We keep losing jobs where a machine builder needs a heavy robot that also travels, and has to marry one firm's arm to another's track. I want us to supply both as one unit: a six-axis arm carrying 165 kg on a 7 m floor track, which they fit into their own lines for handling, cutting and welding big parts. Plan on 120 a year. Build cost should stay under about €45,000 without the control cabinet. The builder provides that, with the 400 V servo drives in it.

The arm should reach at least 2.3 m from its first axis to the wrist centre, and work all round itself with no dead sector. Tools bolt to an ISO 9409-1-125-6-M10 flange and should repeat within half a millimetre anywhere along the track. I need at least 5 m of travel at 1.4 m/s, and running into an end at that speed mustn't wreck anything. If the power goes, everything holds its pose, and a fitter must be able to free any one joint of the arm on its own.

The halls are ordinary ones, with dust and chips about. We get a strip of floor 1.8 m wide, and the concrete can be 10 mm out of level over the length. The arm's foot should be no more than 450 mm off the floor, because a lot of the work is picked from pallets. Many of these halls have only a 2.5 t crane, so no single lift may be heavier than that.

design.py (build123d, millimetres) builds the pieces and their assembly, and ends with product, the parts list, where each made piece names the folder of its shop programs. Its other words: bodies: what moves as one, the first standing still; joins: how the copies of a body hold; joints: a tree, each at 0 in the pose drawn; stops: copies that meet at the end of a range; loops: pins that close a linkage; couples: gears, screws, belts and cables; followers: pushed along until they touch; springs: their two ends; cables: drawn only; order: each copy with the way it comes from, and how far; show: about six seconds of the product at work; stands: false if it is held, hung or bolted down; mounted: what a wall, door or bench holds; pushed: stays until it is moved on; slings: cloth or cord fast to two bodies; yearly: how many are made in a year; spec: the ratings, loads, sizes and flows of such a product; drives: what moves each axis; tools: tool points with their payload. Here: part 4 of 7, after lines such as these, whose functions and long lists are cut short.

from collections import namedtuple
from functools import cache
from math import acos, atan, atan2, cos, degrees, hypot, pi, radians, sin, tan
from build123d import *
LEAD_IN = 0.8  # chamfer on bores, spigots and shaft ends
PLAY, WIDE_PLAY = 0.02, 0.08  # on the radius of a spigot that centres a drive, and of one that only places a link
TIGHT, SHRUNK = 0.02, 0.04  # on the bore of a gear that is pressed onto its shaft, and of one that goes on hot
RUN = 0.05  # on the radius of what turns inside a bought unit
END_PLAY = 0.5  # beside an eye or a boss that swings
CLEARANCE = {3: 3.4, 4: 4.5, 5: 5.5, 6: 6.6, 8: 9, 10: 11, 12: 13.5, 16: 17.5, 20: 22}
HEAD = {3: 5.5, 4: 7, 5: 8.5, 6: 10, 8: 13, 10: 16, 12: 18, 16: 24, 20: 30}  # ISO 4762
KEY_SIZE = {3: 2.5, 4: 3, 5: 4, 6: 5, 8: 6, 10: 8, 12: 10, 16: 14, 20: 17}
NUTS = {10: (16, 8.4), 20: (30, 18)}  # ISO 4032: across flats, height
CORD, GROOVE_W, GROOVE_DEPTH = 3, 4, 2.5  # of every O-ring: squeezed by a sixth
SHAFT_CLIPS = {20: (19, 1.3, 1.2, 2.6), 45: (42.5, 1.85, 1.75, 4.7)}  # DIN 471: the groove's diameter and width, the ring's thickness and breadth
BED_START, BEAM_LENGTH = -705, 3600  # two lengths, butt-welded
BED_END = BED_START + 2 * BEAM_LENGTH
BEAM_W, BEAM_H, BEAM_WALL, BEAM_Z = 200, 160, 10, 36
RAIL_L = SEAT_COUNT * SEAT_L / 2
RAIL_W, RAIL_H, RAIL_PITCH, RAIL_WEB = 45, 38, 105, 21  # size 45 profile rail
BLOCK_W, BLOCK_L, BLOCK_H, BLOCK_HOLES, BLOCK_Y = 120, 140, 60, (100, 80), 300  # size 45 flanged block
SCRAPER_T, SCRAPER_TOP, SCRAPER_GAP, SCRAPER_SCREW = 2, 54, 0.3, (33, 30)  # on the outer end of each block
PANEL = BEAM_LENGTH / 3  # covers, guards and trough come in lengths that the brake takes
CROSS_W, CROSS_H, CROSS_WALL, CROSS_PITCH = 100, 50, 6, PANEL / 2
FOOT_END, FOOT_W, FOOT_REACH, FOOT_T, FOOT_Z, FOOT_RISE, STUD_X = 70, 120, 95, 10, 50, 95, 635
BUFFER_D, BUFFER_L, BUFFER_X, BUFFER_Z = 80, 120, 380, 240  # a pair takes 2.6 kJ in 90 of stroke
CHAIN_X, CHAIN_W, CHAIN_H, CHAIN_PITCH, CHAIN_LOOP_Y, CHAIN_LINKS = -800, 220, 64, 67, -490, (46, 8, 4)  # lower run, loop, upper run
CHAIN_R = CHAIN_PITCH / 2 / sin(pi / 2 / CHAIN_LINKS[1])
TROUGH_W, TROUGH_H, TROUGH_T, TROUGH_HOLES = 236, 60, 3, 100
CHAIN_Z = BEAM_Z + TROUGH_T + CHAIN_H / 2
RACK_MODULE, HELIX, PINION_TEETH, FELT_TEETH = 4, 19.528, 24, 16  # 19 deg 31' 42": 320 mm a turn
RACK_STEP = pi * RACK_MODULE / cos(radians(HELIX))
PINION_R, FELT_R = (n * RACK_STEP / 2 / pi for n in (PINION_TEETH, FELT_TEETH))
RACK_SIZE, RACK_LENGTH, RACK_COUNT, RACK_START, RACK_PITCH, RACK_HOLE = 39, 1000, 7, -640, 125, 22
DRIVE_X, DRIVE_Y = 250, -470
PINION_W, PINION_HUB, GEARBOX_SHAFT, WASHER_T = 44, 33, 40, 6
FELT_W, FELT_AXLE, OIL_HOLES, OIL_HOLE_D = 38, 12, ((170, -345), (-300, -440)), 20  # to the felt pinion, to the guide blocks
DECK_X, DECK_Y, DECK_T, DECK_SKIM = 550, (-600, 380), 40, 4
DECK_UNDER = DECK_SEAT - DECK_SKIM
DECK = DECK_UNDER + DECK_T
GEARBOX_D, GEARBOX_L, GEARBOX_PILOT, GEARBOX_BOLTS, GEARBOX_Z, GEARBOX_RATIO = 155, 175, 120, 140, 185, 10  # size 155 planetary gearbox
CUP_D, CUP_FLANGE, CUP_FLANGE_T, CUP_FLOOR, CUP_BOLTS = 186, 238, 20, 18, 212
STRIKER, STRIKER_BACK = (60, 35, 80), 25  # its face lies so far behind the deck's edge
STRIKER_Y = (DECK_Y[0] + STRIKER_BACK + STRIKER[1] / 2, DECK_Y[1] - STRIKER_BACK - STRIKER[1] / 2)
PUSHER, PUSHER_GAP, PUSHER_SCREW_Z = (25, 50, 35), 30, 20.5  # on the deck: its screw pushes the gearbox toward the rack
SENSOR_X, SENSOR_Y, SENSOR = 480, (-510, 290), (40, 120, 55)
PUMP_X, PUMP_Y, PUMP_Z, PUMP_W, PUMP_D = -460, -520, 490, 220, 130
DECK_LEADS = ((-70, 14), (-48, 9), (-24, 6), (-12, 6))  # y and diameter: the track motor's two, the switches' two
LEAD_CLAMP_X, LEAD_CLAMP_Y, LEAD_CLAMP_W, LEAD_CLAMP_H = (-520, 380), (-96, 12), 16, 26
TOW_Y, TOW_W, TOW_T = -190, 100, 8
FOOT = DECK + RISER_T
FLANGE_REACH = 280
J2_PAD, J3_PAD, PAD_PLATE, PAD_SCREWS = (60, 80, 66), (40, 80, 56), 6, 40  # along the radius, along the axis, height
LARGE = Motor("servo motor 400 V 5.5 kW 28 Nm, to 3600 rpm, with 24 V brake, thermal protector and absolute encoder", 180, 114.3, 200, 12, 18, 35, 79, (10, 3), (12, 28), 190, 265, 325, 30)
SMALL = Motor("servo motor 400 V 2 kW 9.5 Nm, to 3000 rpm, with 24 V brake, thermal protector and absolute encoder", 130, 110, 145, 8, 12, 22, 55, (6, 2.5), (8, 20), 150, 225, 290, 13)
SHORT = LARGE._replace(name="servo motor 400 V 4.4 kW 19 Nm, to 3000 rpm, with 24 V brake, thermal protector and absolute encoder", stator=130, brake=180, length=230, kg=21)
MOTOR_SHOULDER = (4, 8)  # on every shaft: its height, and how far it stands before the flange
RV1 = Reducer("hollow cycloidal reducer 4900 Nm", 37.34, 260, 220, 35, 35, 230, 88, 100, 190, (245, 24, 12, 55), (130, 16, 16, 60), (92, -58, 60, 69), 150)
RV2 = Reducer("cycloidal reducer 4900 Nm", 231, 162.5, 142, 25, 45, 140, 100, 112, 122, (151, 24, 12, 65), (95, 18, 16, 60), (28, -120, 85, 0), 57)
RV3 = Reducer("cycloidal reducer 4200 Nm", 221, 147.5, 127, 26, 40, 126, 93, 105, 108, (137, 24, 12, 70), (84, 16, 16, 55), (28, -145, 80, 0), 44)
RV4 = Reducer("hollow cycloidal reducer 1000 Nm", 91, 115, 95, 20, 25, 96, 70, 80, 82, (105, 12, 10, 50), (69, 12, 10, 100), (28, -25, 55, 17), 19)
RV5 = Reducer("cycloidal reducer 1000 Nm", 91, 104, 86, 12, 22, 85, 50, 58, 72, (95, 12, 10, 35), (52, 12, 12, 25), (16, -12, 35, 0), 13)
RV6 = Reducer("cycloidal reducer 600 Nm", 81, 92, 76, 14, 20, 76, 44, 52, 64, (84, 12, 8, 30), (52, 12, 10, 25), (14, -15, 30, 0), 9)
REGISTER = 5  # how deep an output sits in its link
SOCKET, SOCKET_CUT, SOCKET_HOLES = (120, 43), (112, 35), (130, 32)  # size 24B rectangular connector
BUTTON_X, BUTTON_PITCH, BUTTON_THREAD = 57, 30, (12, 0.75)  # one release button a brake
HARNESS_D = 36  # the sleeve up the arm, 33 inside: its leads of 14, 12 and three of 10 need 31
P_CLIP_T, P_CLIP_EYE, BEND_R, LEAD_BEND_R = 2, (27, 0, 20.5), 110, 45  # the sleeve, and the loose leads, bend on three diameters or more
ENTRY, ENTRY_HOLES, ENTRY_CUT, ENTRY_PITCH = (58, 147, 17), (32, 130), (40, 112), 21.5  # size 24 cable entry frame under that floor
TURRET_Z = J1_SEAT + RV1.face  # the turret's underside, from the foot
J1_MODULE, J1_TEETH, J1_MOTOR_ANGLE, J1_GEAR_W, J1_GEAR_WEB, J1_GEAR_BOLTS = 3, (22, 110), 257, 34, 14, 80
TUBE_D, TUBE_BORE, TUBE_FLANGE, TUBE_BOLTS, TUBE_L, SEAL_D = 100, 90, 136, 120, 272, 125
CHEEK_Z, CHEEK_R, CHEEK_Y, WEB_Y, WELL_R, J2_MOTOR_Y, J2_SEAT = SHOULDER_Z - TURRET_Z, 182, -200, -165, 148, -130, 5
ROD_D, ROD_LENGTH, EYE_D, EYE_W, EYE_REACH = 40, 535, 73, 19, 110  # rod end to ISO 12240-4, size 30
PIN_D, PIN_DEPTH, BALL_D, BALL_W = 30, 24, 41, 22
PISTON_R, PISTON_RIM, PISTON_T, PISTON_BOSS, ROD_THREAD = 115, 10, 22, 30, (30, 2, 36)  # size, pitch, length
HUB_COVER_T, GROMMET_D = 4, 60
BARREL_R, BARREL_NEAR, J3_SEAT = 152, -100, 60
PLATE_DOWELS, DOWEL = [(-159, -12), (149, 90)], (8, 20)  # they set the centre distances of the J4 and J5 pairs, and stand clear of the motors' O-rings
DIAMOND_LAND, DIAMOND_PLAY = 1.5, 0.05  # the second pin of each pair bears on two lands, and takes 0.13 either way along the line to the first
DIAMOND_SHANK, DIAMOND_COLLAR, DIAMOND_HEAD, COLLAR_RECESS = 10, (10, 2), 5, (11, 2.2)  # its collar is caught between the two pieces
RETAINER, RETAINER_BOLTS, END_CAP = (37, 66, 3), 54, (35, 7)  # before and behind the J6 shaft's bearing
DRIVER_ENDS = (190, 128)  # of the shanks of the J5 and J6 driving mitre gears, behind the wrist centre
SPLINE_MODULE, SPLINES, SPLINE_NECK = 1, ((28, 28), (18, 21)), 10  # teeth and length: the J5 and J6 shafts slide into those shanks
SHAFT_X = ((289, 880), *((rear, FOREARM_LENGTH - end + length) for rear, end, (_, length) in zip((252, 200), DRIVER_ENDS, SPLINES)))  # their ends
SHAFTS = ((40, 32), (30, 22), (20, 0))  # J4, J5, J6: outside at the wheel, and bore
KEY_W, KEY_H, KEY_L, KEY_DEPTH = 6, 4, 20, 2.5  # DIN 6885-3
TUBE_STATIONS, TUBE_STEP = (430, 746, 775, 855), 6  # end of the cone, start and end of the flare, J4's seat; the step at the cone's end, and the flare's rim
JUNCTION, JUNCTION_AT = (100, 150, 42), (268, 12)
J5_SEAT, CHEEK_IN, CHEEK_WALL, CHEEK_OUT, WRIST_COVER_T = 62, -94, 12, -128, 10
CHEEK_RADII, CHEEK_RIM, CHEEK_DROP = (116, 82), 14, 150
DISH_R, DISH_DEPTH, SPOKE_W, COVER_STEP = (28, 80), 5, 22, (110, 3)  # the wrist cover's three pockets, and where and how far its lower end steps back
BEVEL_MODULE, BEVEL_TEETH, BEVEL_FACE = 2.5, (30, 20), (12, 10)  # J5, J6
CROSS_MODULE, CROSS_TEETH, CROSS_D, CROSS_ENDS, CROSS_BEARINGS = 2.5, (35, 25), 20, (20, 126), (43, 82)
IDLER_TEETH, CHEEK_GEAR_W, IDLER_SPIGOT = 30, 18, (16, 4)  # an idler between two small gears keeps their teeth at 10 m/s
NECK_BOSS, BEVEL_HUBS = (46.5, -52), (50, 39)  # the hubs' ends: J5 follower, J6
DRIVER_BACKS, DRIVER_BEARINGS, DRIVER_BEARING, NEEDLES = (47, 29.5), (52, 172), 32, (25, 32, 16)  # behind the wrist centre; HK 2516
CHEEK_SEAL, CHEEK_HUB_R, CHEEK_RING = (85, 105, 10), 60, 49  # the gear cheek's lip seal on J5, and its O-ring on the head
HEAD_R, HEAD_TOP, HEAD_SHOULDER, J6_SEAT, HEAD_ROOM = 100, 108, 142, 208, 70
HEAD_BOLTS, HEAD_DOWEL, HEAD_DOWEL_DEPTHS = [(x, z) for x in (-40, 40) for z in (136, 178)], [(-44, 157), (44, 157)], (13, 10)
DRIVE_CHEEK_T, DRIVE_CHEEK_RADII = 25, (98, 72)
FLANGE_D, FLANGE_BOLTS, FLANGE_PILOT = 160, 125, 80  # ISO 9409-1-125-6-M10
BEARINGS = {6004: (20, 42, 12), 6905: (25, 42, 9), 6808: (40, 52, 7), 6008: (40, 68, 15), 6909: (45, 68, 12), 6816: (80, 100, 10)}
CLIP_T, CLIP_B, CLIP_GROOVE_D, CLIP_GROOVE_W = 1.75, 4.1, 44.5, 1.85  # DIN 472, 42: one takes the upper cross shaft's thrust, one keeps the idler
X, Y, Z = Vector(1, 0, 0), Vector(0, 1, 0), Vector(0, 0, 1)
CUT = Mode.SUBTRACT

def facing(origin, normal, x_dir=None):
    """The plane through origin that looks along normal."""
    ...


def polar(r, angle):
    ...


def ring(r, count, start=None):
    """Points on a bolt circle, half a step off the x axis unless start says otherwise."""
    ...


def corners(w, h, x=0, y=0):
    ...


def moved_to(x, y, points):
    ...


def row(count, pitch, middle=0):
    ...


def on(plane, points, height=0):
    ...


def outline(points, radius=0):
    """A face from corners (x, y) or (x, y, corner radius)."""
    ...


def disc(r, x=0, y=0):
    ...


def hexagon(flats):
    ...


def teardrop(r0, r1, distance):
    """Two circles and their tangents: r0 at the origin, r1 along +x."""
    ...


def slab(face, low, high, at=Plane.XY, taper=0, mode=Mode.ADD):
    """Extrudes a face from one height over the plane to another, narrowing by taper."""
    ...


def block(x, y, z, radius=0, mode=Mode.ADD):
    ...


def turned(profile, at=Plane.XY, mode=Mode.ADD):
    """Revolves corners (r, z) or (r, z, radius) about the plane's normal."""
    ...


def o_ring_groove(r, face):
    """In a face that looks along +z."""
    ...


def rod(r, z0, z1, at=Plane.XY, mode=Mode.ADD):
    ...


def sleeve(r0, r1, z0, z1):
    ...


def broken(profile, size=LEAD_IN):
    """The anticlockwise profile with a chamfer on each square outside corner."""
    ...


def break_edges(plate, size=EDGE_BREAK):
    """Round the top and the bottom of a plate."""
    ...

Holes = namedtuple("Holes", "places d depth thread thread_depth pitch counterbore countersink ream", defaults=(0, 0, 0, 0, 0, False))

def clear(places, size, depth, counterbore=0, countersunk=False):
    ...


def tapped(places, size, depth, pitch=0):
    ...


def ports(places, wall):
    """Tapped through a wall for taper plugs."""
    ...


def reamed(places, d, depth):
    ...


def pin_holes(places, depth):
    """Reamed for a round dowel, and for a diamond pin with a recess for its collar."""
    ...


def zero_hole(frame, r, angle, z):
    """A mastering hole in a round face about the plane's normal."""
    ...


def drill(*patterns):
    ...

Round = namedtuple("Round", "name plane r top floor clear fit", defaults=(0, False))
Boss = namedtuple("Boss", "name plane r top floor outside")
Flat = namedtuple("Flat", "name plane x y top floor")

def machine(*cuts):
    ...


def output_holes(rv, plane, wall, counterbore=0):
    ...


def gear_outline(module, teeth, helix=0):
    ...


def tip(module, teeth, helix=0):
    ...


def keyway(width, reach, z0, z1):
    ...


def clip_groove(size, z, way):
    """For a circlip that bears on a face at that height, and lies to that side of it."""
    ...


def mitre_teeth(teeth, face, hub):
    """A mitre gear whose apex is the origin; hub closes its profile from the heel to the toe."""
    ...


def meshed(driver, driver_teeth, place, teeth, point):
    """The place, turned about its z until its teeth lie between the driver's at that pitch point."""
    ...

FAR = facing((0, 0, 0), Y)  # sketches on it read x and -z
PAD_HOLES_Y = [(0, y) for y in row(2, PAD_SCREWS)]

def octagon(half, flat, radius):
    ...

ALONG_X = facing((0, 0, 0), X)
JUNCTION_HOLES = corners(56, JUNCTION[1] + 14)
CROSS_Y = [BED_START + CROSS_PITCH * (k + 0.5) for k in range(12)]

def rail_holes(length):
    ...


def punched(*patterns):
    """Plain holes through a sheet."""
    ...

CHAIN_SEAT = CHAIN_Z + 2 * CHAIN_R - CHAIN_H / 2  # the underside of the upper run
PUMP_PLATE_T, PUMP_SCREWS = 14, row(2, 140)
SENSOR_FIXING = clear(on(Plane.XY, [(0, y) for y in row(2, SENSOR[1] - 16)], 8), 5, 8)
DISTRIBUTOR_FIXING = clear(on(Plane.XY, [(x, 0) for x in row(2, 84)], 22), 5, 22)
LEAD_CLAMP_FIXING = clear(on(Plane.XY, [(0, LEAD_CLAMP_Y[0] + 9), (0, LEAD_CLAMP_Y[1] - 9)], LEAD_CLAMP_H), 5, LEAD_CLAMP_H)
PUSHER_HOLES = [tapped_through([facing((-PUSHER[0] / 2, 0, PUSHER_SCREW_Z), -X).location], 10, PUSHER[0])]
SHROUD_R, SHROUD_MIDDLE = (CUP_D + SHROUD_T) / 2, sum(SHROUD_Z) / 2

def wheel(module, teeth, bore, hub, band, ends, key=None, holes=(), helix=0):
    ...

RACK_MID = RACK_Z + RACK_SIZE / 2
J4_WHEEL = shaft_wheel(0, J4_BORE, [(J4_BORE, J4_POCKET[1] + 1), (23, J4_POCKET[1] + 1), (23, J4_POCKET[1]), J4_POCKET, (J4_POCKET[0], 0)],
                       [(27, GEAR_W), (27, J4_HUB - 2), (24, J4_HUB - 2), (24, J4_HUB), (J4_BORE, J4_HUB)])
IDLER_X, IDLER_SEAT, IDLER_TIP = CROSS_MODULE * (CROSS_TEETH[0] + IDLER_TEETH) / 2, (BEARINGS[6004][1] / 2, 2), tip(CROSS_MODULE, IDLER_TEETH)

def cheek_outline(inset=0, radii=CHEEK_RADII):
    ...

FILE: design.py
CHEEK_T = CHEEK_IN - CHEEK_OUT
CHEEK_SCREWS = [polar(CHEEK_RADII[0] - CHEEK_RIM / 2, a) for a in (80, 130, 180, 230, 280)] + moved_to(CHEEK_DROP, 0,
    [polar(CHEEK_RADII[1] - CHEEK_RIM / 2, a) for a in (-76, -26, 26, 76)])
CHEEK_BOLTS, CHEEK_DOWELS = ([(z, x) for x, z in points] for points in (HEAD_BOLTS, HEAD_DOWEL))
CHEEK_INSIDE, CHEEK_RING_R = facing((0, 0, 0), -Z), (CHEEK_RING + CORD) / 2
GEAR_CHEEK_CUTS = [Round("seal bore", CHEEK_INSIDE, CHEEK_SEAL[1] / 2, CHEEK_SEAL[2], 0, 0, True),
                   Round("bearing seat", CHEEK_INSIDE, BEARINGS[6816][1] / 2, 0, -BEARINGS[6816][2], 0, True),
                   Round("boss way", CHEEK_INSIDE, 47, -BEARINGS[6816][2], -CHEEK_WALL - 1),
                   Round("hub way", facing((CHEEK_DROP, 0, 0), -Z), 18, 0, -CHEEK_WALL - 1)]
CHEEK_HUB = Boss("seal hub", CHEEK_INSIDE, CHEEK_HUB_R, CHEEK_SEAL[2], 0, CHEEK_RADII[0] + 8)
IDLER_BORE = Round("idler pin seat", Plane((IDLER_X, 0, CHEEK_WALL)), IDLER_SPIGOT[0] / 2, 0, -IDLER_SPIGOT[1], 0, True)
IDLER_FIXING = clear([facing((IDLER_X, 0, 0), -Z).location], 8, CHEEK_WALL, countersunk=True)
CHEEK_PORTS = ports([p for a in (105, 255) for p in zero_hole(Plane.XY, CHEEK_RADII[0], a, (CHEEK_WALL + CHEEK_T) / 2).places], CHEEK_RIM)  # to fill and drain
GEAR_CHEEK_FIXING = clear(on(Plane.XY, CHEEK_BOLTS, CHEEK_WALL), 8, CHEEK_WALL, 5)
BONDED_SEAL = (8.7, 14, 1)  # under the head of each of those screws
GEAR_CHEEK_DOWELS = pin_holes(on(CHEEK_INSIDE, CHEEK_DOWELS[::-1]), DOWEL[1] - HEAD_DOWEL_DEPTHS[0] + 1)  # blind, so that no grease gets by them
GEAR_CHEEK_HOLES = [GEAR_CHEEK_FIXING, tapped(on(Plane.XY, CHEEK_SCREWS, CHEEK_T), 6, 15)]


def make_gear_cheek():
    with BuildPart() as p:
        slab(cheek_outline(), 0, CHEEK_T)
        slab(cheek_outline(CHEEK_RIM), CHEEK_WALL, CHEEK_T, mode=CUT)
        rod(CHEEK_HUB_R, -CHEEK_SEAL[2], 0)
        machine(CHEEK_HUB, *GEAR_CHEEK_CUTS, IDLER_BORE)
        turned(sleeve(CHEEK_RING_R - GROOVE_W / 2, CHEEK_RING_R + GROOVE_W / 2, 0, GROOVE_DEPTH), Plane((CHEEK_DROP, 0, 0)), CUT)
        drill(IDLER_FIXING, *GEAR_CHEEK_DOWELS, CHEEK_PORTS, *GEAR_CHEEK_HOLES)
    return p.part


COVER_OUT = Plane.XY.offset(WRIST_COVER_T)
WRIST_COVER_STEP = Flat("step", COVER_OUT, (COVER_STEP[0], CHEEK_DROP + CHEEK_RADII[1] + 12), row(2, 2 * CHEEK_RADII[0]), 0, -COVER_STEP[1])
WRIST_COVER_FIXING = clear(on(COVER_OUT, CHEEK_SCREWS), 6, WRIST_COVER_T, 6)


def dish_pockets():
    with BuildSketch(mode=Mode.PRIVATE) as s:
        Circle(DISH_R[1])
        Circle(DISH_R[0], mode=CUT)
        with PolarLocations(DISH_R[1], 3):
            Rectangle(2 * DISH_R[1], SPOKE_W, mode=CUT)
        fillet([v for v in s.vertices() if abs(v.Y) > 1], 9)
    return s.sketch.faces()


def make_wrist_cover():
    pockets = dish_pockets()
    with BuildPart() as p:
        slab(cheek_outline(), 0, WRIST_COVER_T)
        break_edges(p)
        for pocket in pockets:
            slab(pocket, -DISH_DEPTH, 0, COVER_OUT, mode=CUT)
        machine(WRIST_COVER_STEP)
        drill(WRIST_COVER_FIXING)
    return p.part


DRIVE_CHEEK_CUTS = [Round("output register", facing((0, 0, 0), -Z), RV5.carrier, 0, -REGISTER, 0, True)]
J5_OUTPUT = output_holes(RV5, Plane.XY.offset(REGISTER), DRIVE_CHEEK_T - REGISTER, 12.5)
DRIVE_CHEEK_FIXING = clear(on(Plane.XY, CHEEK_BOLTS, DRIVE_CHEEK_T), 16, DRIVE_CHEEK_T, 16.5)
DRIVE_CHEEK_HOLES = [J5_OUTPUT, DRIVE_CHEEK_FIXING, *pin_holes(on(CHEEK_INSIDE, CHEEK_DOWELS), DOWEL[1] - HEAD_DOWEL_DEPTHS[1] + 1)]
DRIVE_CHEEK_ZERO = zero_hole(Plane.XY, DRIVE_CHEEK_RADII[0], -90, DRIVE_CHEEK_T / 2)


def make_drive_cheek():
    with BuildPart() as p:
        slab(cheek_outline(0, DRIVE_CHEEK_RADII), 0, DRIVE_CHEEK_T)
        break_edges(p)
        machine(*DRIVE_CHEEK_CUTS)
        drill(DRIVE_CHEEK_ZERO, *DRIVE_CHEEK_HOLES)
    return p.part


FLANGE_T = FLANGE_REACH - J6_SEAT - RV6.face  # from the reducer's output
TOOL_FLANGE = broken([(20, 0), (RV6.carrier, 0), (RV6.carrier, -REGISTER), (FLANGE_D / 2, -REGISTER), (FLANGE_D / 2, FLANGE_T), (FLANGE_PILOT / 2, FLANGE_T),
                      (FLANGE_PILOT / 2, FLANGE_T - 8), (20, FLANGE_T - 8)])
J6_OUTPUT = output_holes(RV6, Plane.XY, FLANGE_T, 10.5)
FLANGE_HOLES = [J6_OUTPUT, tapped(on(Plane.XY, ring(FLANGE_BOLTS / 2, 6), FLANGE_T), 10, 13), reamed(on(Plane.XY, [(FLANGE_BOLTS / 2, 0)], FLANGE_T), 10, 12)]
FLANGE_ZERO = zero_hole(Plane.XY, FLANGE_D / 2, 0, FLANGE_T / 2)

def make_tool_flange():
    with BuildPart() as p:
        turned(TOOL_FLANGE)
        drill(FLANGE_ZERO, *FLANGE_HOLES)
    return p.part


# ================================================================ Standard parts
BEARING_FIT = 0.012  # what a k5 seat on a shaft, an N7 bore or an m6 dowel gives
BUSH_FIT, RUBBER_FIT = 0.08, 0.4  # by which a bush or cap, and a seal or sleeve, is larger than its bore
LIP = 1  # by which a seal's free lip is narrower than its shaft, on the radius


def shank(size, length):
    end = min(0.6, 0.12 * size)
    return [(0, -length), (size / 2 - end, -length), (size / 2, end - length)]


@cache
def make_screw(standard, size, length):
    r, key = size / 2, KEY_SIZE[size] if standard == "ISO4762" else round(0.6 * size)
    head = {
        "ISO4762": [(r, 0), (HEAD[size] / 2, 0), (HEAD[size] / 2, 0.9 * size), (0.44 * HEAD[size], size), (0, size)],
        "ISO7380": [(r, 0), (0.875 * size, 0), (0.875 * size, 0.08 * size), (0.79 * size, 0.22 * size), (0.37 * size, 0.55 * size), (0, 0.55 * size)],
        "ISO10642": [(r, -0.62 * size), (1.12 * size, 0), (0, 0)],
    }.get(standard, [(r, 0), (0, 0)])
    with BuildPart() as p:
        turned(shank(size, length) + head)
        if standard == "ISO4017":
            slab(hexagon(NUTS[size][0]), 0, 0.64 * size)
        elif standard != "ROD":
            slab(hexagon(r if standard in ("ISO4026", "DIN906") else key), head[-1][1] - 0.4 * size, head[-1][1], mode=CUT)
    return p.part


def make_nut(size):
    flats, h = NUTS[size]
    with BuildPart() as p:
        slab(hexagon(flats), 0, h)
        turned([(size / 2, 0), (0.49 * flats, 0), (0.59 * flats, h / 9), (0.59 * flats, h - h / 9), (0.49 * flats, h), (size / 2, h)], mode=Mode.INTERSECT)
    return p.part


def make_ring(bore, outside, width):
    with BuildPart() as p:
        turned(sleeve(bore / 2, outside / 2, 0, width))
    return p.part


def make_bush(bore, outside, width):
    return make_ring(bore + 2 * RUN, outside + BUSH_FIT, width)


def make_o_ring(bore):
    with BuildPart() as p:
        Torus((bore + CORD) / 2, CORD / 2)
    return p.part


def make_seal(shaft_size, outside, width):
    r = shaft_size / 2
    with BuildPart() as p:
        turned([(r + 0.5, 0), (outside / 2, 0), (outside / 2, width), (r + 0.5, width), (r - LIP, 0.6 * width), (r - LIP, 0.4 * width)])
    return p.part


def make_dowel(size, length):
    with BuildPart() as p:
        turned(broken(sleeve(0, (size + BEARING_FIT) / 2, 0, length), size / 10))
    return p.part


def make_diamond_pin():
    """z runs from the collar's seat. The head is relieved along x, and locates along y only."""
    size, (collar, neck) = DOWEL[0], DIAMOND_COLLAR
    shank, r, land, top = (size + BEARING_FIT) / 2, (size - DIAMOND_PLAY) / 2, DIAMOND_LAND / 2, neck + DIAMOND_HEAD
    edge, waist = (r * r - land * land) ** 0.5, 0.7 * r
    with BuildPart() as p:
        turned(broken([(0, -DIAMOND_SHANK), (shank, -DIAMOND_SHANK), (shank, 0), (collar / 2, 0), (collar / 2, neck), (r, neck), (r, top), (0, top)], size / 10))
        for way in (-1, 1):
            slab(outline([(way * x, y) for x, y in ((land, edge), (waist, 0), (land, -edge), (size, -size), (size, size))]), neck, top, mode=CUT)
    return p.part


def make_bearing_ring(number, outer):
    bore, outside, width = BEARINGS[number]
    race, gap, ridge = (bore + 0.32 * (outside - bore)) / 2, 0.03 * outer, (outside - bore) / 6 * (number in (6808, 6905, 6909))
    track = [(race + gap + ridge * k, width / 2 + way * (width / 5 + gap)) for k, way in ((0, -1), (1, -1), (1, 1), (0, 1))] if ridge else []
    seat = (outside + BEARING_FIT if outer else bore - BEARING_FIT) / 2
    with BuildPart() as p:
        turned([(seat, 0), (race + gap, 0), *track, (race + gap, width), (seat, width)])
    return p.part


def make_circlip():
    """DIN 472, as it sits in its groove."""
    r, eyes = CLIP_GROOVE_D / 2, [polar(19, a) for a in (-24, 24)]
    with BuildPart() as p:
        with BuildSketch():
            Circle(r)
            Circle(r - CLIP_B, mode=CUT)
            with Locations(*eyes):
                Circle(2.6)
                Circle(1.25, mode=CUT)
            Polygon((0, 0), polar(2 * r, -16), polar(2 * r, 16), align=None, mode=CUT)
        extrude(amount=CLIP_T)
    return p.part


def make_shaft_clip(size):
    """DIN 471, as it sits in its groove."""
    groove, _, thickness, breadth = SHAFT_CLIPS[size]
    r, eye = groove / 2, 0.4 * breadth + 1
    with BuildPart() as p:
        with BuildSketch():
            Circle(r + breadth)
            with Locations(*(polar(r + eye, a) for a in (-20, 20))):
                Circle(eye + 0.3)
                Circle(1, mode=CUT)
            Circle(r, mode=CUT)
            Polygon((0, 0), polar(2 * r, -9), polar(2 * r, 9), align=None, mode=CUT)
        extrude(amount=thickness)
    return p.part


def make_end_cap():
    r, width = (END_CAP[0] + RUBBER_FIT) / 2, END_CAP[1]
    with BuildPart() as p:
        turned([(0, 0), (r, 0), (r, width), (r - 2, width), (r - 2, 2), (0, 2)])
    return p.part


def make_key():
    """Lies on x = 0, from z = 0."""
    with BuildPart() as p:
        slab(teardrop(KEY_W / 2, KEY_W / 2, KEY_L - KEY_W), 0, KEY_H, Plane((0, 0, KEY_W / 2), Z, X))
    return p.part


# ================================================================ Bought units of the track
RAIL_SIDE = [(RAIL_W / 2, 0), (RAIL_W / 2, 12), (17, 17), (17, 23), (RAIL_W / 2, 28), (RAIL_W / 2, RAIL_H - 4), (RAIL_W / 2 - 4, RAIL_H)]
RAIL_FIXING = clear(on(Plane.XY, rail_holes(RAIL_L), RAIL_H), 12, RAIL_H, RAIL_H - RAIL_WEB)
BLOCK_THREADS = tapped(on(Plane.XY, corners(*BLOCK_HOLES), BLOCK_H), 12, 22)
SCRAPER_SCREWS_X = (-SCRAPER_SCREW[0], SCRAPER_SCREW[0])
SCRAPER_THREADS = tapped([facing((x, way * BLOCK_L / 2, SCRAPER_SCREW[1]), Y * way).location for way in (-1, 1) for x in SCRAPER_SCREWS_X], 4, 10)
SCRAPER_FIXING = clear([facing((x, SCRAPER_T, SCRAPER_SCREW[1]), Y).location for x in SCRAPER_SCREWS_X], 4, SCRAPER_T)


def both_sides(side):
    return outline(side + [(-x, z) for x, z in side[::-1]])


def make_rail():
    with BuildPart() as p:
        slab(both_sides(RAIL_SIDE), -RAIL_L / 2, RAIL_L / 2, Plane.XZ)
        drill(RAIL_FIXING)
    return p.part


def make_guide_block():
    with BuildPart() as p:
        slab(both_sides([(43, 9.5), (43, BLOCK_H - 3)]), -BLOCK_L / 2, BLOCK_L / 2, Plane.XZ)
        slab(both_sides([(43, 9.5), (43, 38), (BLOCK_W / 2, 38), (BLOCK_W / 2, BLOCK_H)]), -52, 52, Plane.XZ)
        slab(both_sides([(x + RUN, z + RUN * (z > 30)) for x, z in RAIL_SIDE]), -BLOCK_L, BLOCK_L, Plane.XZ, mode=CUT)
        drill(BLOCK_THREADS, SCRAPER_THREADS)
    return p.part


def make_rail_scraper():
    """y runs outward from the block's end."""
    with BuildPart() as p:
        slab(both_sides([(43, 9.5), (43, SCRAPER_TOP)]), -SCRAPER_T, 0, Plane.XZ)
        slab(both_sides([(x + SCRAPER_GAP, z + SCRAPER_GAP * (z > 30)) for x, z in RAIL_SIDE]), -BLOCK_L, BLOCK_L, Plane.XZ, mode=CUT)
        punched(SCRAPER_FIXING)
    return p.part


BUFFER_THREAD = tapped([Rot(180, 0, 0)], 12, 20)


def make_buffer():
    with BuildPart() as p:
        turned([(0, 0), (BUFFER_D / 2, 0), (BUFFER_D / 2, BUFFER_L, 12), (0, BUFFER_L)])
        drill(BUFFER_THREAD)
    return p.part


CHAIN_END_T, CHAIN_SIDE_T = 8, 8
CHAIN_ANCHOR = clear(on(Plane.XY, [(x, CROSS_Y[5]) for x in row(2, TROUGH_HOLES)], BEAM_Z + TROUGH_T + CHAIN_END_T), 6, CHAIN_END_T)
CHAIN_EYES = clear(on(Plane.XY, [(x, TOW_Y) for x in row(2, TROUGH_HOLES)], CHAIN_SEAT + CHAIN_END_T), 6, CHAIN_END_T)


def make_energy_chain():
    lower, loop, upper = CHAIN_LINKS
    centre, h, inside = Vector(CHAIN_LOOP_Y, CHAIN_Z + CHAIN_R), CHAIN_H / 2, CHAIN_W / 2 - CHAIN_SIDE_T - 4
    bend = [centre + Vector(*polar(CHAIN_R, 270 - 180 * k / loop)) for k in range(loop + 1)]
    pins = [bend[0] + X * CHAIN_PITCH * k for k in range(lower, 0, -1)] + bend + [bend[-1] + X * CHAIN_PITCH * k for k in range(1, upper + 1)]
    links = [Pos(a) * Rot(0, 0, degrees(atan2(b.Y - a.Y, b.X - a.X))) for a, b in zip(pins, pins[1:])]
    edge = lambda out: [(CROSS_Y[5] + 20, CHAIN_Z - out), *(tuple(centre + (p - centre) * (1 + out / CHAIN_R))[:2] for p in bend),
                        (TOW_Y + 20, pins[-1].Y + out)]
    flat = lambda face, x0, x1: Solid.extrude(face.moved(Plane.YZ.offset(x0).location), X * (x1 - x0))
    with BuildPart() as p:
        for way in (-1, 1):
            slab(outline(edge(h) + edge(-h)[::-1]), way * inside, way * (inside + CHAIN_SIDE_T), Plane.YZ)
        add([flat(teardrop(h - 3, h - 3, CHAIN_PITCH).moved(link), way * (inside + CHAIN_SIDE_T), way * CHAIN_W / 2)
             for link in links[1::2] for way in (-1, 1)])
        add([flat(outline(corners(36, 7, CHAIN_PITCH / 2, way * (h - 8))).moved(link), -inside, inside) for link in links for way in (-1, 1)])
        for y, z in ((CROSS_Y[5], BEAM_Z + TROUGH_T), (TOW_Y, CHAIN_SEAT)):
            block((-inside, inside), (y - 20, y + 20), (z, z + CHAIN_END_T))
        drill(CHAIN_ANCHOR, CHAIN_EYES)
    return p.part


def make_sensor():
    w, length, h = SENSOR
    with BuildPart() as p:
        slab(outline(corners(w, length), 5), 0, 8)
        slab(outline(corners(w, length - 32), 5), 8, h)
        drill(SENSOR_FIXING)
    return p.part


OIL_OUTLETS = row(5, 14)  # four to the guide blocks, the last to the felt pinion


def make_distributor():
    with BuildPart() as p:
        slab(outline(corners(100, 30), 2), 0, 22)
        rod(5, -64, 64, facing((0, 0, 11), X))
        for x in OIL_OUTLETS:
            rod(4.5, 15, 24, facing((x, 0, 11), -Y))
        drill(DISTRIBUTOR_FIXING)
    return p.part


def make_deck_grommet():
    r = (OIL_HOLE_D + RUBBER_FIT) / 2
    with BuildPart() as p:
        turned([(6, -DECK_T), (r, -DECK_T), (r, 0), (r + 3, 0), (r + 3, 3), (6, 3)])
    return p.part


def make_lead_clamp():
    with BuildPart() as p:
        block((-LEAD_CLAMP_W / 2, LEAD_CLAMP_W / 2), LEAD_CLAMP_Y, (0, LEAD_CLAMP_H), 3)
        for y, size in DECK_LEADS:
            slab(disc((size - RUBBER_FIT) / 2, y, LEAD_CLAMP_H / 2), -LEAD_CLAMP_W, LEAD_CLAMP_W, Plane.YZ, mode=CUT)
        drill(LEAD_CLAMP_FIXING)
    return p.part


LUG_T, LUG_BARREL, TOOTHED_WASHER = 1.5, (26, 0, 4.5), (8.4, 15, 0.8)  # DIN 6798: it bites through the paint


def make_earth_lug():
    with BuildPart() as p:
        slab(teardrop(7.5, 4, 14), 0, LUG_T)
        rod(4.2, 12, LUG_BARREL[0], facing((0, 0, LUG_BARREL[2]), X))
        rod(4.2, 0, LUG_T, mode=CUT)
    return p.part


PUMP_THREADS = tapped([facing((x, PUMP_D / 2, -PUMP_PLATE_T / 2), Y).location for x in PUMP_SCREWS], 6, 14)
PUMP_HEAD_X, PUMP_HEAD_H, PUMP_OUTLET = (-86, 32), 135, (95, 25)


def make_pump_body():
    """The lid of the tank, with the outlet and its gauge; z = 0 is its top."""
    with BuildPart() as p:
        slab(outline(corners(PUMP_W, PUMP_D), 8), -PUMP_PLATE_T, 0)
        slab(disc(8, *PUMP_OUTLET), 0, 60)
        rod(20, -12, 12, facing((*PUMP_OUTLET, 72), -Y))
        rod(5, 0, 28, facing((*PUMP_OUTLET, 28), X))
        drill(PUMP_THREADS)
    return p.part


def make_pump_head():
    with BuildPart() as p:
        slab(outline([(-52, 0, 0), (52, 0, 0), (52, PUMP_HEAD_H, 8), (-52, PUMP_HEAD_H, 14)]), *PUMP_HEAD_X, Plane.YZ)
    return p.part


def make_pump_panel():
    with BuildPart() as p:
        slab(outline(corners(96, 62, sum(PUMP_HEAD_X) / 2, 55), 4), 52, 54, Plane.XZ)
        for x in row(4, 21, sum(PUMP_HEAD_X) / 2):
            slab(disc(6, x, 38), 54, 55.5, Plane.XZ)
    return p.part


def make_pump_tank():
    with BuildPart() as p:
        slab(outline(corners(PUMP_W - 14, PUMP_D - 12), 14), -PUMP_PLATE_T, DECK + 12 - PUMP_Z)
        slab(outline(corners(PUMP_W - 20, PUMP_D - 18), 11), -PUMP_PLATE_T, DECK + 15 - PUMP_Z, mode=CUT)
    return p.part


def make_suction_tube():
    with BuildPart() as p:
        turned(sleeve(14, 16, DECK + 22 - PUMP_Z, -PUMP_PLATE_T), Plane((68, -32, 0)))
    return p.part


def make_filler_cap():
    with BuildPart() as p:
        turned([(0, 0), (25, 0), (24, 28, 4), (0, 28)], Plane((68, -32, 0)))
    return p.part


FELT_WHEEL = wheel(RACK_MODULE, FELT_TEETH, FELT_AXLE / 2 + RUN, 0, (-FELT_W / 2, FELT_W / 2), (0, 0), helix=-HELIX)
FELT_SHOULDER, FELT_TOP = FELT_W / 2 + END_PLAY, GEARBOX_Z - CUP_FLOOR - RACK_MID


def make_felt_axle():
    with BuildPart() as p:
        turned([(0, -FELT_SHOULDER - 6), (12, -FELT_SHOULDER - 6), (12, -FELT_SHOULDER), (FELT_AXLE / 2, -FELT_SHOULDER), (FELT_AXLE / 2, FELT_SHOULDER),
                (8, FELT_SHOULDER), (8, FELT_TOP),
                (4, FELT_TOP), (4, FELT_TOP + 10), (0, FELT_TOP + 10)])
        slab(hexagon(6), -FELT_SHOULDER - 6, -FELT_SHOULDER - 1, mode=CUT)
    return p.part


# ---- Planetary gearbox: z runs from its mounting face toward the output
GEARBOX_NECK = GEARBOX_Z - RACK_MID - PINION_HUB
GEARBOX_END = GEARBOX_NECK + PINION_HUB + PINION_W / 2 - 2
GEARBOX_THREADS = [tapped(on(Plane.XY, ring(GEARBOX_BOLTS / 2, 4)), 10, 20),
                   tapped(on(facing((0, 0, -GEARBOX_L), -Z), ring(SHORT.bolts / 2, 4)), SHORT.bolt, 25)]
GEARBOX_END_THREAD = tapped([Pos(0, 0, GEARBOX_END)], 12, 28)


def shaft_socket(motor, flange):
    """Bore and keyway for a motor whose flange lies at that height."""
    rod(motor.shaft / 2, flange, flange + motor.shaft_length + 1, mode=CUT)
    keyway(motor.key[0], motor.shaft / 2 + motor.key[1] + 0.3, flange, flange + motor.shaft_length + 1)


def gearbox_input(room=0):
    return [(0, 8 - GEARBOX_L - room), (28 + room, 8 - GEARBOX_L - room), (28 + room, -100 - room), (34 + room, -100 - room),
            (34 + room, -88 + room), (0, -88 + room)]


def gearbox_output(room=0):
    return [(0, -87.9), (62 + room, -87.9), (62 + room, -28 + room), (25 + room, -28 + room), (25 + room, GEARBOX_NECK), (0, GEARBOX_NECK)]


def make_gearbox_case():
    with BuildPart() as p:
        turned(broken([(0, 25 - GEARBOX_L), (GEARBOX_D / 2, 25 - GEARBOX_L), (GEARBOX_D / 2, 0), (GEARBOX_PILOT / 2 - PLAY, 0),
                       (GEARBOX_PILOT / 2 - PLAY, 12), (0, 12)]))
        slab(outline(corners(SHORT.side, SHORT.side), 14), -GEARBOX_L, 25 - GEARBOX_L)
        rod(SHORT.pilot / 2, -GEARBOX_L, 8 - GEARBOX_L, mode=CUT)
        turned([(r, z - 0.1 * (z < -80)) for r, z in gearbox_output(RUN)], mode=CUT)
        turned(gearbox_input(RUN), mode=CUT)
        drill(*GEARBOX_THREADS)
    return p.part


def make_gearbox_input():
    with BuildPart() as p:
        turned(gearbox_input())
        shaft_socket(SHORT, -GEARBOX_L)
    return p.part


def make_gearbox_output():
    with BuildPart() as p:
        turned(gearbox_output())
        turned(broken(sleeve(0, GEARBOX_SHAFT / 2, 0, GEARBOX_END)))
        slab(teardrop(6, 6, 32), 15, GEARBOX_SHAFT / 2 + 3, Plane((0, 0, GEARBOX_NECK + 10), Z, X))
        drill(GEARBOX_END_THREAD)
    return p.part


# ================================================================ Servo motors: z runs from the flange along the shaft, and the plugs sit on +x
ENCODER = 0.72  # its size, against the motor's
PLUG_OFFSET, PLUG_STEM = 17, 10
Plug = namedtuple("Plug", "d rise length")
LARGE_PLUG, POWER_PLUG, SIGNAL_PLUG = Plug(44, 30, 100), Plug(30, 24, 105), Plug(24, 34, 90)  # M40, M23, M23


def motor_fixing(m):
    return clear(on(facing((0, 0, -m.flange), -Z), ring(m.bolts / 2, 4)), m.bolt, m.flange)


def motor_sockets(m, pointing=Y):
    """Power, on the brake's housing; signal, on the encoder's."""
    return [Plane((m.side / 2, PLUG_OFFSET, -m.stator - 25), pointing, X).location,
            Plane((ENCODER * m.side / 2, -PLUG_OFFSET, 20 - m.length), pointing, X).location]


def socket_thread(m, k):
    return Holes([motor_sockets(m)[k]], 18.5, PLUG_STEM + 2, 20, PLUG_STEM + 1, 1.5)


def motor_section(m, factor=1):
    """A square whose corners are cut back to clear the screws."""
    half = m.side / 2
    return octagon(factor * half, factor * ((m.bolts / 2 - HEAD[m.bolt] / 2 - 2) * 2**0.5 - half), 5)


def rotor_profile(m, room=0):
    r, core, (step, shoulder) = m.shaft / 2 + room, 0.27 * m.side + room, MOTOR_SHOULDER
    return [(0, 45 - m.length - room), (0.6 * r, 45 - m.length - room), (0.6 * r, 14 - m.stator - room), (core, 14 - m.stator - room),
            (core, room - m.flange - 4), (r + step, room - m.flange - 4), (r + step, shoulder), (r, shoulder),
            (r, m.shaft_length - 1), (r - 1, m.shaft_length), (0, m.shaft_length)]


def motor_ring(m):
    """The middle radius of the O-ring in its flange."""
    return m.pilot // 2 + 3.5


def make_stator(m):
    with BuildPart() as p:
        slab(outline(corners(m.side, m.side), 12), -m.flange, 0)
        turned(broken(sleeve(0, m.pilot / 2 - PLAY, -4, 4)))
        o_ring_groove(motor_ring(m), 0)
        slab(motor_section(m, 0.98), -m.stator, -m.flange)
        for z in (-m.stator, -m.flange - 22):
            slab(motor_section(m), z, z + 22)
        turned(rotor_profile(m, RUN), mode=CUT)
        drill(motor_fixing(m))
    return p.part


def centre_thread(m):
    return tapped([Pos(0, 0, m.shaft_length)], *m.centre)


def make_rotor(m):
    width, height = m.key
    with BuildPart() as p:
        turned(rotor_profile(m))
        slab(teardrop(width / 2, width / 2, m.shaft_length - 24 - width), m.shaft / 2 - 3, m.shaft / 2 + height, Plane((0, 0, 20 + width / 2), Z, X))
        drill(centre_thread(m))
    return p.part


def make_brake(m):
    with BuildPart() as p:
        slab(motor_section(m), -m.brake, -m.stator)
        chamfer(p.faces().sort_by(Axis.Z)[0].edges(), 3)
        turned(rotor_profile(m, 1), mode=CUT)
        drill(socket_thread(m, 0))
    return p.part


def make_encoder(m):
    with BuildPart() as p:
        slab(motor_section(m, ENCODER), -m.length, -m.brake)
        chamfer(p.faces().sort_by(Axis.Z)[0].edges(), 3)
        turned(rotor_profile(m, 1), mode=CUT)
        drill(socket_thread(m, 1))
        if m is not SMALL:
            rod(12, -m.length, 6 - m.length, mode=CUT)
    return p.part


def make_motor_cap():
    with BuildPart() as p:
        turned([(0, -8), (18, -8, 3), (18, 0), (12 + BUSH_FIT / 2, 0), (12 + BUSH_FIT / 2, 5), (0, 5)])
    return p.part


def make_plug(plug):
    """An angled connector on its socket; the lead leaves along +x."""
    r = plug.d / 2
    with BuildPart() as p:
        rod(10, -PLUG_STEM, 0)
        slab(outline(corners(plug.d, plug.d), 5), 0, plug.rise + r)
        turned([(0, 0), (r - 3, 0), (r - 3, 26), (r, 27), (r, 50), (r - 2, 51), (r - 2, plug.length - 22), (r - 1, plug.length - 21), (r - 1, plug.length - 8),
                (r - 5, plug.length), (0, plug.length)], facing((0, 0, plug.rise), X))
    return p.part


# ================================================================ Cycloidal reducers: z runs from the case's mounting face toward the output
SEAL_W = 8


def races(rv):
    """The case's bore, the main bearings' section, and where the two begin."""
    section = round(0.11 * rv.carrier)
    return rv.carrier + round(0.45 * (rv.body - rv.carrier)), section, (6 - rv.rear, rv.body_end - SEAL_W - section)


def case_fixing(rv):
    r, count, size, _ = rv.case_bolts
    return clear(on(Plane.XY, ring(r, count), rv.flange_t), size, rv.flange_t)


def carrier_holes(rv):
    r, count, size, length = rv.out_bolts
    if rv is RV4:
        return Holes(on(facing((0, 0, 1 - rv.rear), -Z), ring(r, count)), CLEARANCE[size], rv.rear + rv.face, counterbore=(HEAD[size] + 1, 17))
    return tapped(on(Plane.XY, ring(r, count), rv.face), size, 2 * size + 2 if size < 16 else 26)


def input_profile(rv, room=0):
    r, low, high, bore = rv.input
    bore = 0 if room else bore
    return [(bore, low), (r + room, low), (r + room, high - 10 - room), (r + 3 + room, high - 10 - room), (r + 3 + room, high + room), (bore, high + room)]


def spigot_play(rv):
    return WIDE_PLAY * (2 if rv is RV1 else 1)


def output_ring(rv):
    """The middle radius of the O-ring in an output that is open in the middle."""
    return rv.out_bolts[0] + (9 if rv is RV4 else -20)  # the screws of J4 go right through, so its ring lies outside them


OPEN_OUTPUTS = (RV1, RV2, RV3, RV4)


def make_reducer_case(rv):
    bore, section, (rear, front) = races(rv)
    spigot = rv.spigot - (PLAY if rv in (RV2, RV3) else spigot_play(rv))  # these two take their input straight from the motor
    with BuildPart() as p:
        turned([(bore, -rv.rear), (rv.spigot - 1, -rv.rear), (spigot, 1 - rv.rear), (spigot, 0), (rv.flange, 0), (rv.flange, rv.flange_t),
                (rv.body, rv.flange_t), (rv.body, rv.body_end),
                (bore, rv.body_end), (bore, front), (bore - section / 2, front), (bore - section / 2, rear + section), (bore, rear + section)])
        turned(sleeve(rv.spigot - GROOVE_DEPTH, rv.spigot, (-rv.rear - GROOVE_W) / 2, (GROOVE_W - rv.rear) / 2), mode=CUT)
        drill(case_fixing(rv))
    return p.part


def make_reducer_carrier(rv):
    bore, section, (rear, front) = races(rv)
    r, waist, hollow = rv.carrier - spigot_play(rv), bore - section - RUN, rv.input[3]
    with BuildPart() as p:
        turned([(hollow, 1 - rv.rear), (r, 1 - rv.rear), (r, rear - RUN), (waist, rear - RUN), (waist, front + section + RUN), (r, front + section + RUN),
                (r, rv.face - 1), (r - 1, rv.face), (hollow, rv.face)])
        turned(input_profile(rv, RUN), mode=CUT)
        if rv in (RV2, RV3):
            rod(12, rv.input[2], rv.face, mode=CUT)  # its grease port
        if rv in OPEN_OUTPUTS:
            o_ring_groove(output_ring(rv), rv.face)
        drill(carrier_holes(rv))
    return p.part


def make_main_bearing(rv):
    bore, section, _ = races(rv)
    return make_ring(2 * (bore - section), 2 * bore, section)


def make_reducer_seal(rv):
    return make_seal(2 * rv.carrier, 2 * races(rv)[0], SEAL_W)


J1_INPUT_THREADS = tapped(on(facing((0, 0, RV1.input[1]), -Z), ring(J1_GEAR_BOLTS, 6)), 8, 18)


def make_reducer_input(rv):
    with BuildPart() as p:
        turned(input_profile(rv))
        if rv is RV1:
            drill(J1_INPUT_THREADS)
        elif rv in (RV2, RV3):
            shaft_socket(LARGE, J2_MOTOR_Y - J2_SEAT if rv is RV2 else BARREL_NEAR - J3_SEAT)
        elif rv is RV4:
            depth = SHAFT_X[0][1] + 1 - TUBE_STATIONS[3]
            rod(SHAFTS[0][0] / 2, rv.input[1], depth, mode=CUT)
            keyway(*J4_WHEEL.keyway, rv.input[1], depth)
        else:
            end = 32 - J5_SEAT if rv is RV5 else CHEEK_DROP + 20 - J6_SEAT
            turned(broken(sleeve(0, CROSS_D / 2, end, 0)))
            slab(teardrop(KEY_W / 2, KEY_W / 2, KEY_L - KEY_W), CROSS_D / 2 - KEY_DEPTH, CROSS_D / 2 - KEY_DEPTH + KEY_H, Plane((0, 0, end + 4), Z, X))
    return p.part


# ================================================================ Other bought parts of the arm
def make_mitre_gear(k):
    """The J5 follower, or one of the three keyed gears of J6."""
    bore, hub, end = (CROSS_D - TIGHT) / 2, (20, 15)[k], BEVEL_HUBS[k]
    with BuildPart() as p:
        mitre_teeth(BEVEL_TEETH[k], BEVEL_FACE[k], [(hub, BEVEL_MODULE * BEVEL_TEETH[k] / 2 + 4.4), (hub, end), (bore, end)])
        keyway(KEY_W, bore + KEY_H - KEY_DEPTH + 0.2, 0, end)
    return p.part


DRIVER_CLIP_Z, NEEDLE_Z = DRIVER_BEARINGS[1] + BEARINGS[6909][2], DRIVER_ENDS[1] - NEEDLES[2]


def make_driving_mitre_gear(k):
    """J5's or J6's: its long shank runs in two bearings, and the end of its bore is splined."""
    hub, back, end, (teeth, length) = BEARINGS[(6909, 6905)[k]][0] / 2, DRIVER_BACKS[k], DRIVER_ENDS[k], SPLINES[k]
    bore, shoulder = SPLINE_MODULE * (teeth / 2 - 0.8), (DRIVER_BEARINGS[0], back)[k]
    with BuildPart() as p:
        mitre_teeth(BEVEL_TEETH[k], BEVEL_FACE[k], [(hub + 3, back), *[(hub + 3, shoulder)] * (shoulder > back), (hub, shoulder), (hub, end - LEAD_IN),
                                                    (hub - LEAD_IN, end), (bore + 2, end), (bore, end - 2)])
        rod(tip(SPLINE_MODULE, teeth) + 0.3, 0, end - length, mode=CUT)
        slab(gear_outline(SPLINE_MODULE, teeth).scale(1 + 0.3 / (SPLINE_MODULE * teeth)), 0, end, mode=CUT)
        if k == 0:
            seat = DRIVER_BEARING + BEARINGS[6905][2]
            for size, depth in ((BEARINGS[6905][1], seat), (NEEDLES[1] + 2, NEEDLE_Z), (NEEDLES[1], DRIVER_ENDS[1])):
                rod(size / 2, 0, depth, mode=CUT)
            clip_groove(BEARINGS[6909][0], DRIVER_CLIP_Z, 1)
    return p.part


EYE_THREAD = tapped([facing((-EYE_REACH, 0, 0), -X).location], ROD_THREAD[0], ROD_THREAD[2] + 2, ROD_THREAD[1])._replace(depth=ROD_THREAD[2] + 3)


def make_rod_end():
    with BuildPart() as p:
        rod(EYE_D / 2, -EYE_W / 2, EYE_W / 2, FAR)
        turned([(0, -EYE_REACH), (24, -EYE_REACH), (24, -60), (EYE_W / 2 - 1, -32), (0, -32)], ALONG_X)
        rod(BALL_D / 2 + RUN, -EYE_W, EYE_W, FAR, CUT)
        drill(EYE_THREAD)
    return p.part


def make_rod_end_ball():
    return make_ring(PIN_D, BALL_D, BALL_W)


def pad_fixing(pad):
    return clear(on(Plane.XY, PAD_HOLES_Y, pad[2]), 8, pad[2], pad[2] - PAD_PLATE)


def make_stop_pad(pad):
    """Cast onto a steel plate, on which its screws bear."""
    with BuildPart() as p:
        slab(outline(corners(*pad[:2]), 4), 0, pad[2])
        drill(pad_fixing(pad))
    return p.part


def make_button():
    """Its plunger lies below its bezel, so that nothing presses it by chance."""
    with BuildPart() as p:
        turned([(0, -19), (4.5, -19), (4.5, -14), (BUTTON_THREAD[0] / 2, -14), (BUTTON_THREAD[0] / 2, 0), (8.5, 0), (8.5, 3), (7.5, 4), (5.5, 4), (5.5, 3), (0, 3)])
    return p.part


def make_button_nut():
    with BuildPart() as p:
        slab(hexagon(15), 0, 3)
        rod(BUTTON_THREAD[0] / 2, 0, 3, mode=CUT)
    return p.part


SOCKET_FIXING = clear(on(Plane.XY, corners(*SOCKET_HOLES), 3), 4, 3)
SOCKET_H, HOOD_H = 29, 76


def make_socket():
    with BuildPart() as p:
        slab(outline(corners(SOCKET[0] + 20, SOCKET[1]), 4), 0, 3)
        slab(outline(corners(*SOCKET), 4), 3, SOCKET_H)
        slab(outline(corners(SOCKET_CUT[0] - 8, SOCKET_CUT[1] - 2), 3), -20, 0)
        drill(SOCKET_FIXING)
    return p.part


def make_hood():
    """With its locking levers, and the gland on the side that faces -x."""
    half = SOCKET[0] / 2
    with BuildPart() as p:
        slab(outline([(-half, SOCKET_H, 0), (half, SOCKET_H, 0), (half, SOCKET_H + HOOD_H - 30, 10), (10, SOCKET_H + HOOD_H, 10),
                      (-half, SOCKET_H + HOOD_H, 8)]), -SOCKET[1] / 2, SOCKET[1] / 2, Plane.XZ)
        for way in (-1, 1):
            block((-30, 30), sorted((way * SOCKET[1] / 2, way * (SOCKET[1] / 2 + 3))), (10, SOCKET_H + 14))
        slab(hexagon(34), half, half + 10, facing((0, 0, SOCKET_H + 46), -X))
        turned([(0, half), (16, half), (16, half + 30, 6), (0, half + 30)], facing((0, 0, SOCKET_H + 46), -X))
    return p.part


JUNCTION_FIXING = clear(on(Plane.XY, JUNCTION_HOLES, 4), 5, 4)
JUNCTION_GLANDS = [[(y, z, flats) for y in row(4, 32, middle)] for middle, z, flats in ((-6, 16, 22), (10, 31, 15))]  # power, signal


def make_junction_box():
    w, length, h = JUNCTION
    with BuildPart() as p:
        slab(outline(corners(w, length), 8), 0, h)
        chamfer(p.faces().sort_by(Axis.Z)[-1].edges(), 3)
        slab(outline(corners(w - 20, length + 28), 5), 0, 4)
        for y, z, flats in sum(JUNCTION_GLANDS, []):
            slab(hexagon(flats), w / 2, w / 2 + 14, facing((0, y, z), -X))
        turned([(0, length / 2), (HARNESS_D / 2 + 2.5, length / 2), (HARNESS_D / 2 + 2.5, length / 2 + 26, 2), (0, length / 2 + 26)], facing((0, 0, h / 2), Y))
        drill(JUNCTION_FIXING)
    return p.part


def make_grommet():
    r, grip = GROMMET_D / 2, (HARNESS_D - RUBBER_FIT) / 2
    with BuildPart() as p:
        turned([(grip + 4, -3), (r + 2, -3), (r + 2, 0), (r, 0), (r, HUB_COVER_T), (r + 6, HUB_COVER_T), (grip + 4, HUB_COVER_T + 16), (grip, HUB_COVER_T + 16),
                (grip, HUB_COVER_T + 8)])  # flared inside, where the sleeve turns up the arm
    return p.part


# The nine leads through J1, by their place in the slack loop from the inside outward: diameter, and x and y in the guide tube
J1_LEADS = {"arm encoders": (12, -22, -10), "J1 encoder": (9, 12, -26), "J2 encoder": (9, 6, -6), "J1 power": (14, 28, -6), "J2 power": (14, 24, 14),
            "J3 power": (14, 2, 28), "J4 power": (10, -16, 26), "J5 power": (10, -29, 10), "J6 power": (10, -8, 10)}
ENTRY_SPOTS = [(x, y) for y in row(5, ENTRY_PITCH)[::-1] for x in row(2, ENTRY_PITCH)]


def make_cable_clamp():
    with BuildPart() as p:
        rod(TUBE_BORE / 2 + RUBBER_FIT, -20, 0)
        for size, x, y in J1_LEADS.values():
            slab(disc(size / 2 - RUBBER_FIT, x, y), -20, 0, mode=CUT)
    return p.part


ENTRY_FIXING = clear(on(facing((0, 0, -ENTRY[2]), -Z), corners(*ENTRY_HOLES)), 5, ENTRY[2])


def make_entry_frame():
    """Its grommets seal the leads, and keep J1's twist off the sockets."""
    with BuildPart() as p:
        slab(outline(corners(*ENTRY[:2]), 5), -ENTRY[2], 0)
        for at, (size, _, _) in zip(ENTRY_SPOTS, J1_LEADS.values()):
            slab(disc((size - RUBBER_FIT) / 2, *at), -ENTRY[2], 0, mode=CUT)
        drill(ENTRY_FIXING)
    return p.part


def make_harness_clip():
    """Its screw lies on z, and the harness along y."""
    x, _, r = P_CLIP_EYE
    with BuildPart() as p:
        block((-8, x), (-7.5, 7.5), (0, P_CLIP_T))
        slab(disc(r - 0.5, x, r), -7.5, 7.5, Plane.XZ)
        slab(disc((HARNESS_D - RUBBER_FIT) / 2, x, r), -7.5, 7.5, Plane.XZ, mode=CUT)
        rod(CLEARANCE[6] / 2, 0, P_CLIP_T, mode=CUT)
    return p.part

def make_grease_cup():
    """An M10 stem along -z, and the cartridge along +y."""
    with BuildPart() as p:
        rod(5, -12, 0)
        slab(outline(corners(52, 46), 12), 0, 40)
        turned([(0, 20), (12, 20), (12, 50), (16, 54), (16, 120), (10, 126), (10, 144), (0, 144)], facing((0, 0, 22), Y))
    return p.part


# ================================================================ Places
FLIP = Rot(180, 0, 0)


def spot(frame, x=0, y=0, z=0):
    return (frame * Pos(x, y, z)).position


def axis(frame):
    return Plane(frame).z_dir


def heads(frames, *patterns):
    """Where the heads of screws bear in those holes."""
    return [f * p * Pos(0, 0, -h.counterbore[1] if h.counterbore else 0) for f in (frames if isinstance(frames, list) else [frames])
            for h in patterns for p in h.places]


def both_beams(x, ys, z, turn=0):
    return [Pos(way * x, y, z) * Rot(0, 0, turn + 90 - 90 * way) for way in (1, -1) for y in ys]


# ---- Track
BED_MIDDLE = (BED_START + BED_END) / 2
BEAM_Y, PANEL_Y = row(2, BEAM_LENGTH, BED_MIDDLE), row(6, PANEL, BED_MIDDLE)
FOOT_Y = [BED_START + FOOT_END, *row(len(CROSS_Y) - 1, CROSS_PITCH, BED_MIDDLE), BED_END - FOOT_END]  # between the trough's bearers, which would cover the anchors
NEAR_END, FAR_END = facing((0, BED_START, 0), -Y).location, facing((0, BED_END, 0), Y, -X).location
DECK_AT, CHAIN_AT, CUP_AT, PUMP_AT = Pos(0, 0, DECK_UNDER), Pos(CHAIN_X, 0, 0), Pos(DRIVE_X, DRIVE_Y, GEARBOX_Z), Pos(PUMP_X, PUMP_Y, PUMP_Z)
PINION_AT = Pos(DRIVE_X, DRIVE_Y, RACK_MID) * Rot(0, 0, degrees(round((RACK_START - DRIVE_Y) / RACK_STEP, 2) % 1 * RACK_STEP / PINION_R))
FELT_AT = meshed(PINION_AT, PINION_TEETH, Pos(DRIVE_X, DRIVE_Y + PINION_R + FELT_R, RACK_MID), FELT_TEETH, (DRIVE_X, DRIVE_Y + PINION_R, RACK_MID))
GEARBOX_AT, OUTPUT_AT = facing(spot(CUP_AT), -Z, -Y).location, PINION_AT * Pos(0, 0, GEARBOX_Z - RACK_MID) * FLIP
PINION_WASHER_AT = PINION_AT * Pos(0, 0, -PINION_W / 2) * FLIP
MESH_SCREW_L, PUSHER_AT = 70, Pos(DRIVE_X - SHORT.side / 2 - PUSHER_GAP - PUSHER[0] / 2, DRIVE_Y, DECK)
MESH_NUT_AT, SHROUD_AT = heads(PUSHER_AT, *PUSHER_HOLES)[0], facing((DRIVE_X, DRIVE_Y, SHROUD_MIDDLE), -Y).location
TRAVEL = (BED_START + BUFFER_L - STRIKER_Y[0] + STRIKER[1] / 2, BED_END - BUFFER_L - STRIKER_Y[1] - STRIKER[1] / 2)  # from buffer to buffer

# ---- Links
BASE_AT, TURRET_AT = Pos(0, 0, FOOT), Pos(0, 0, FOOT + TURRET_Z)
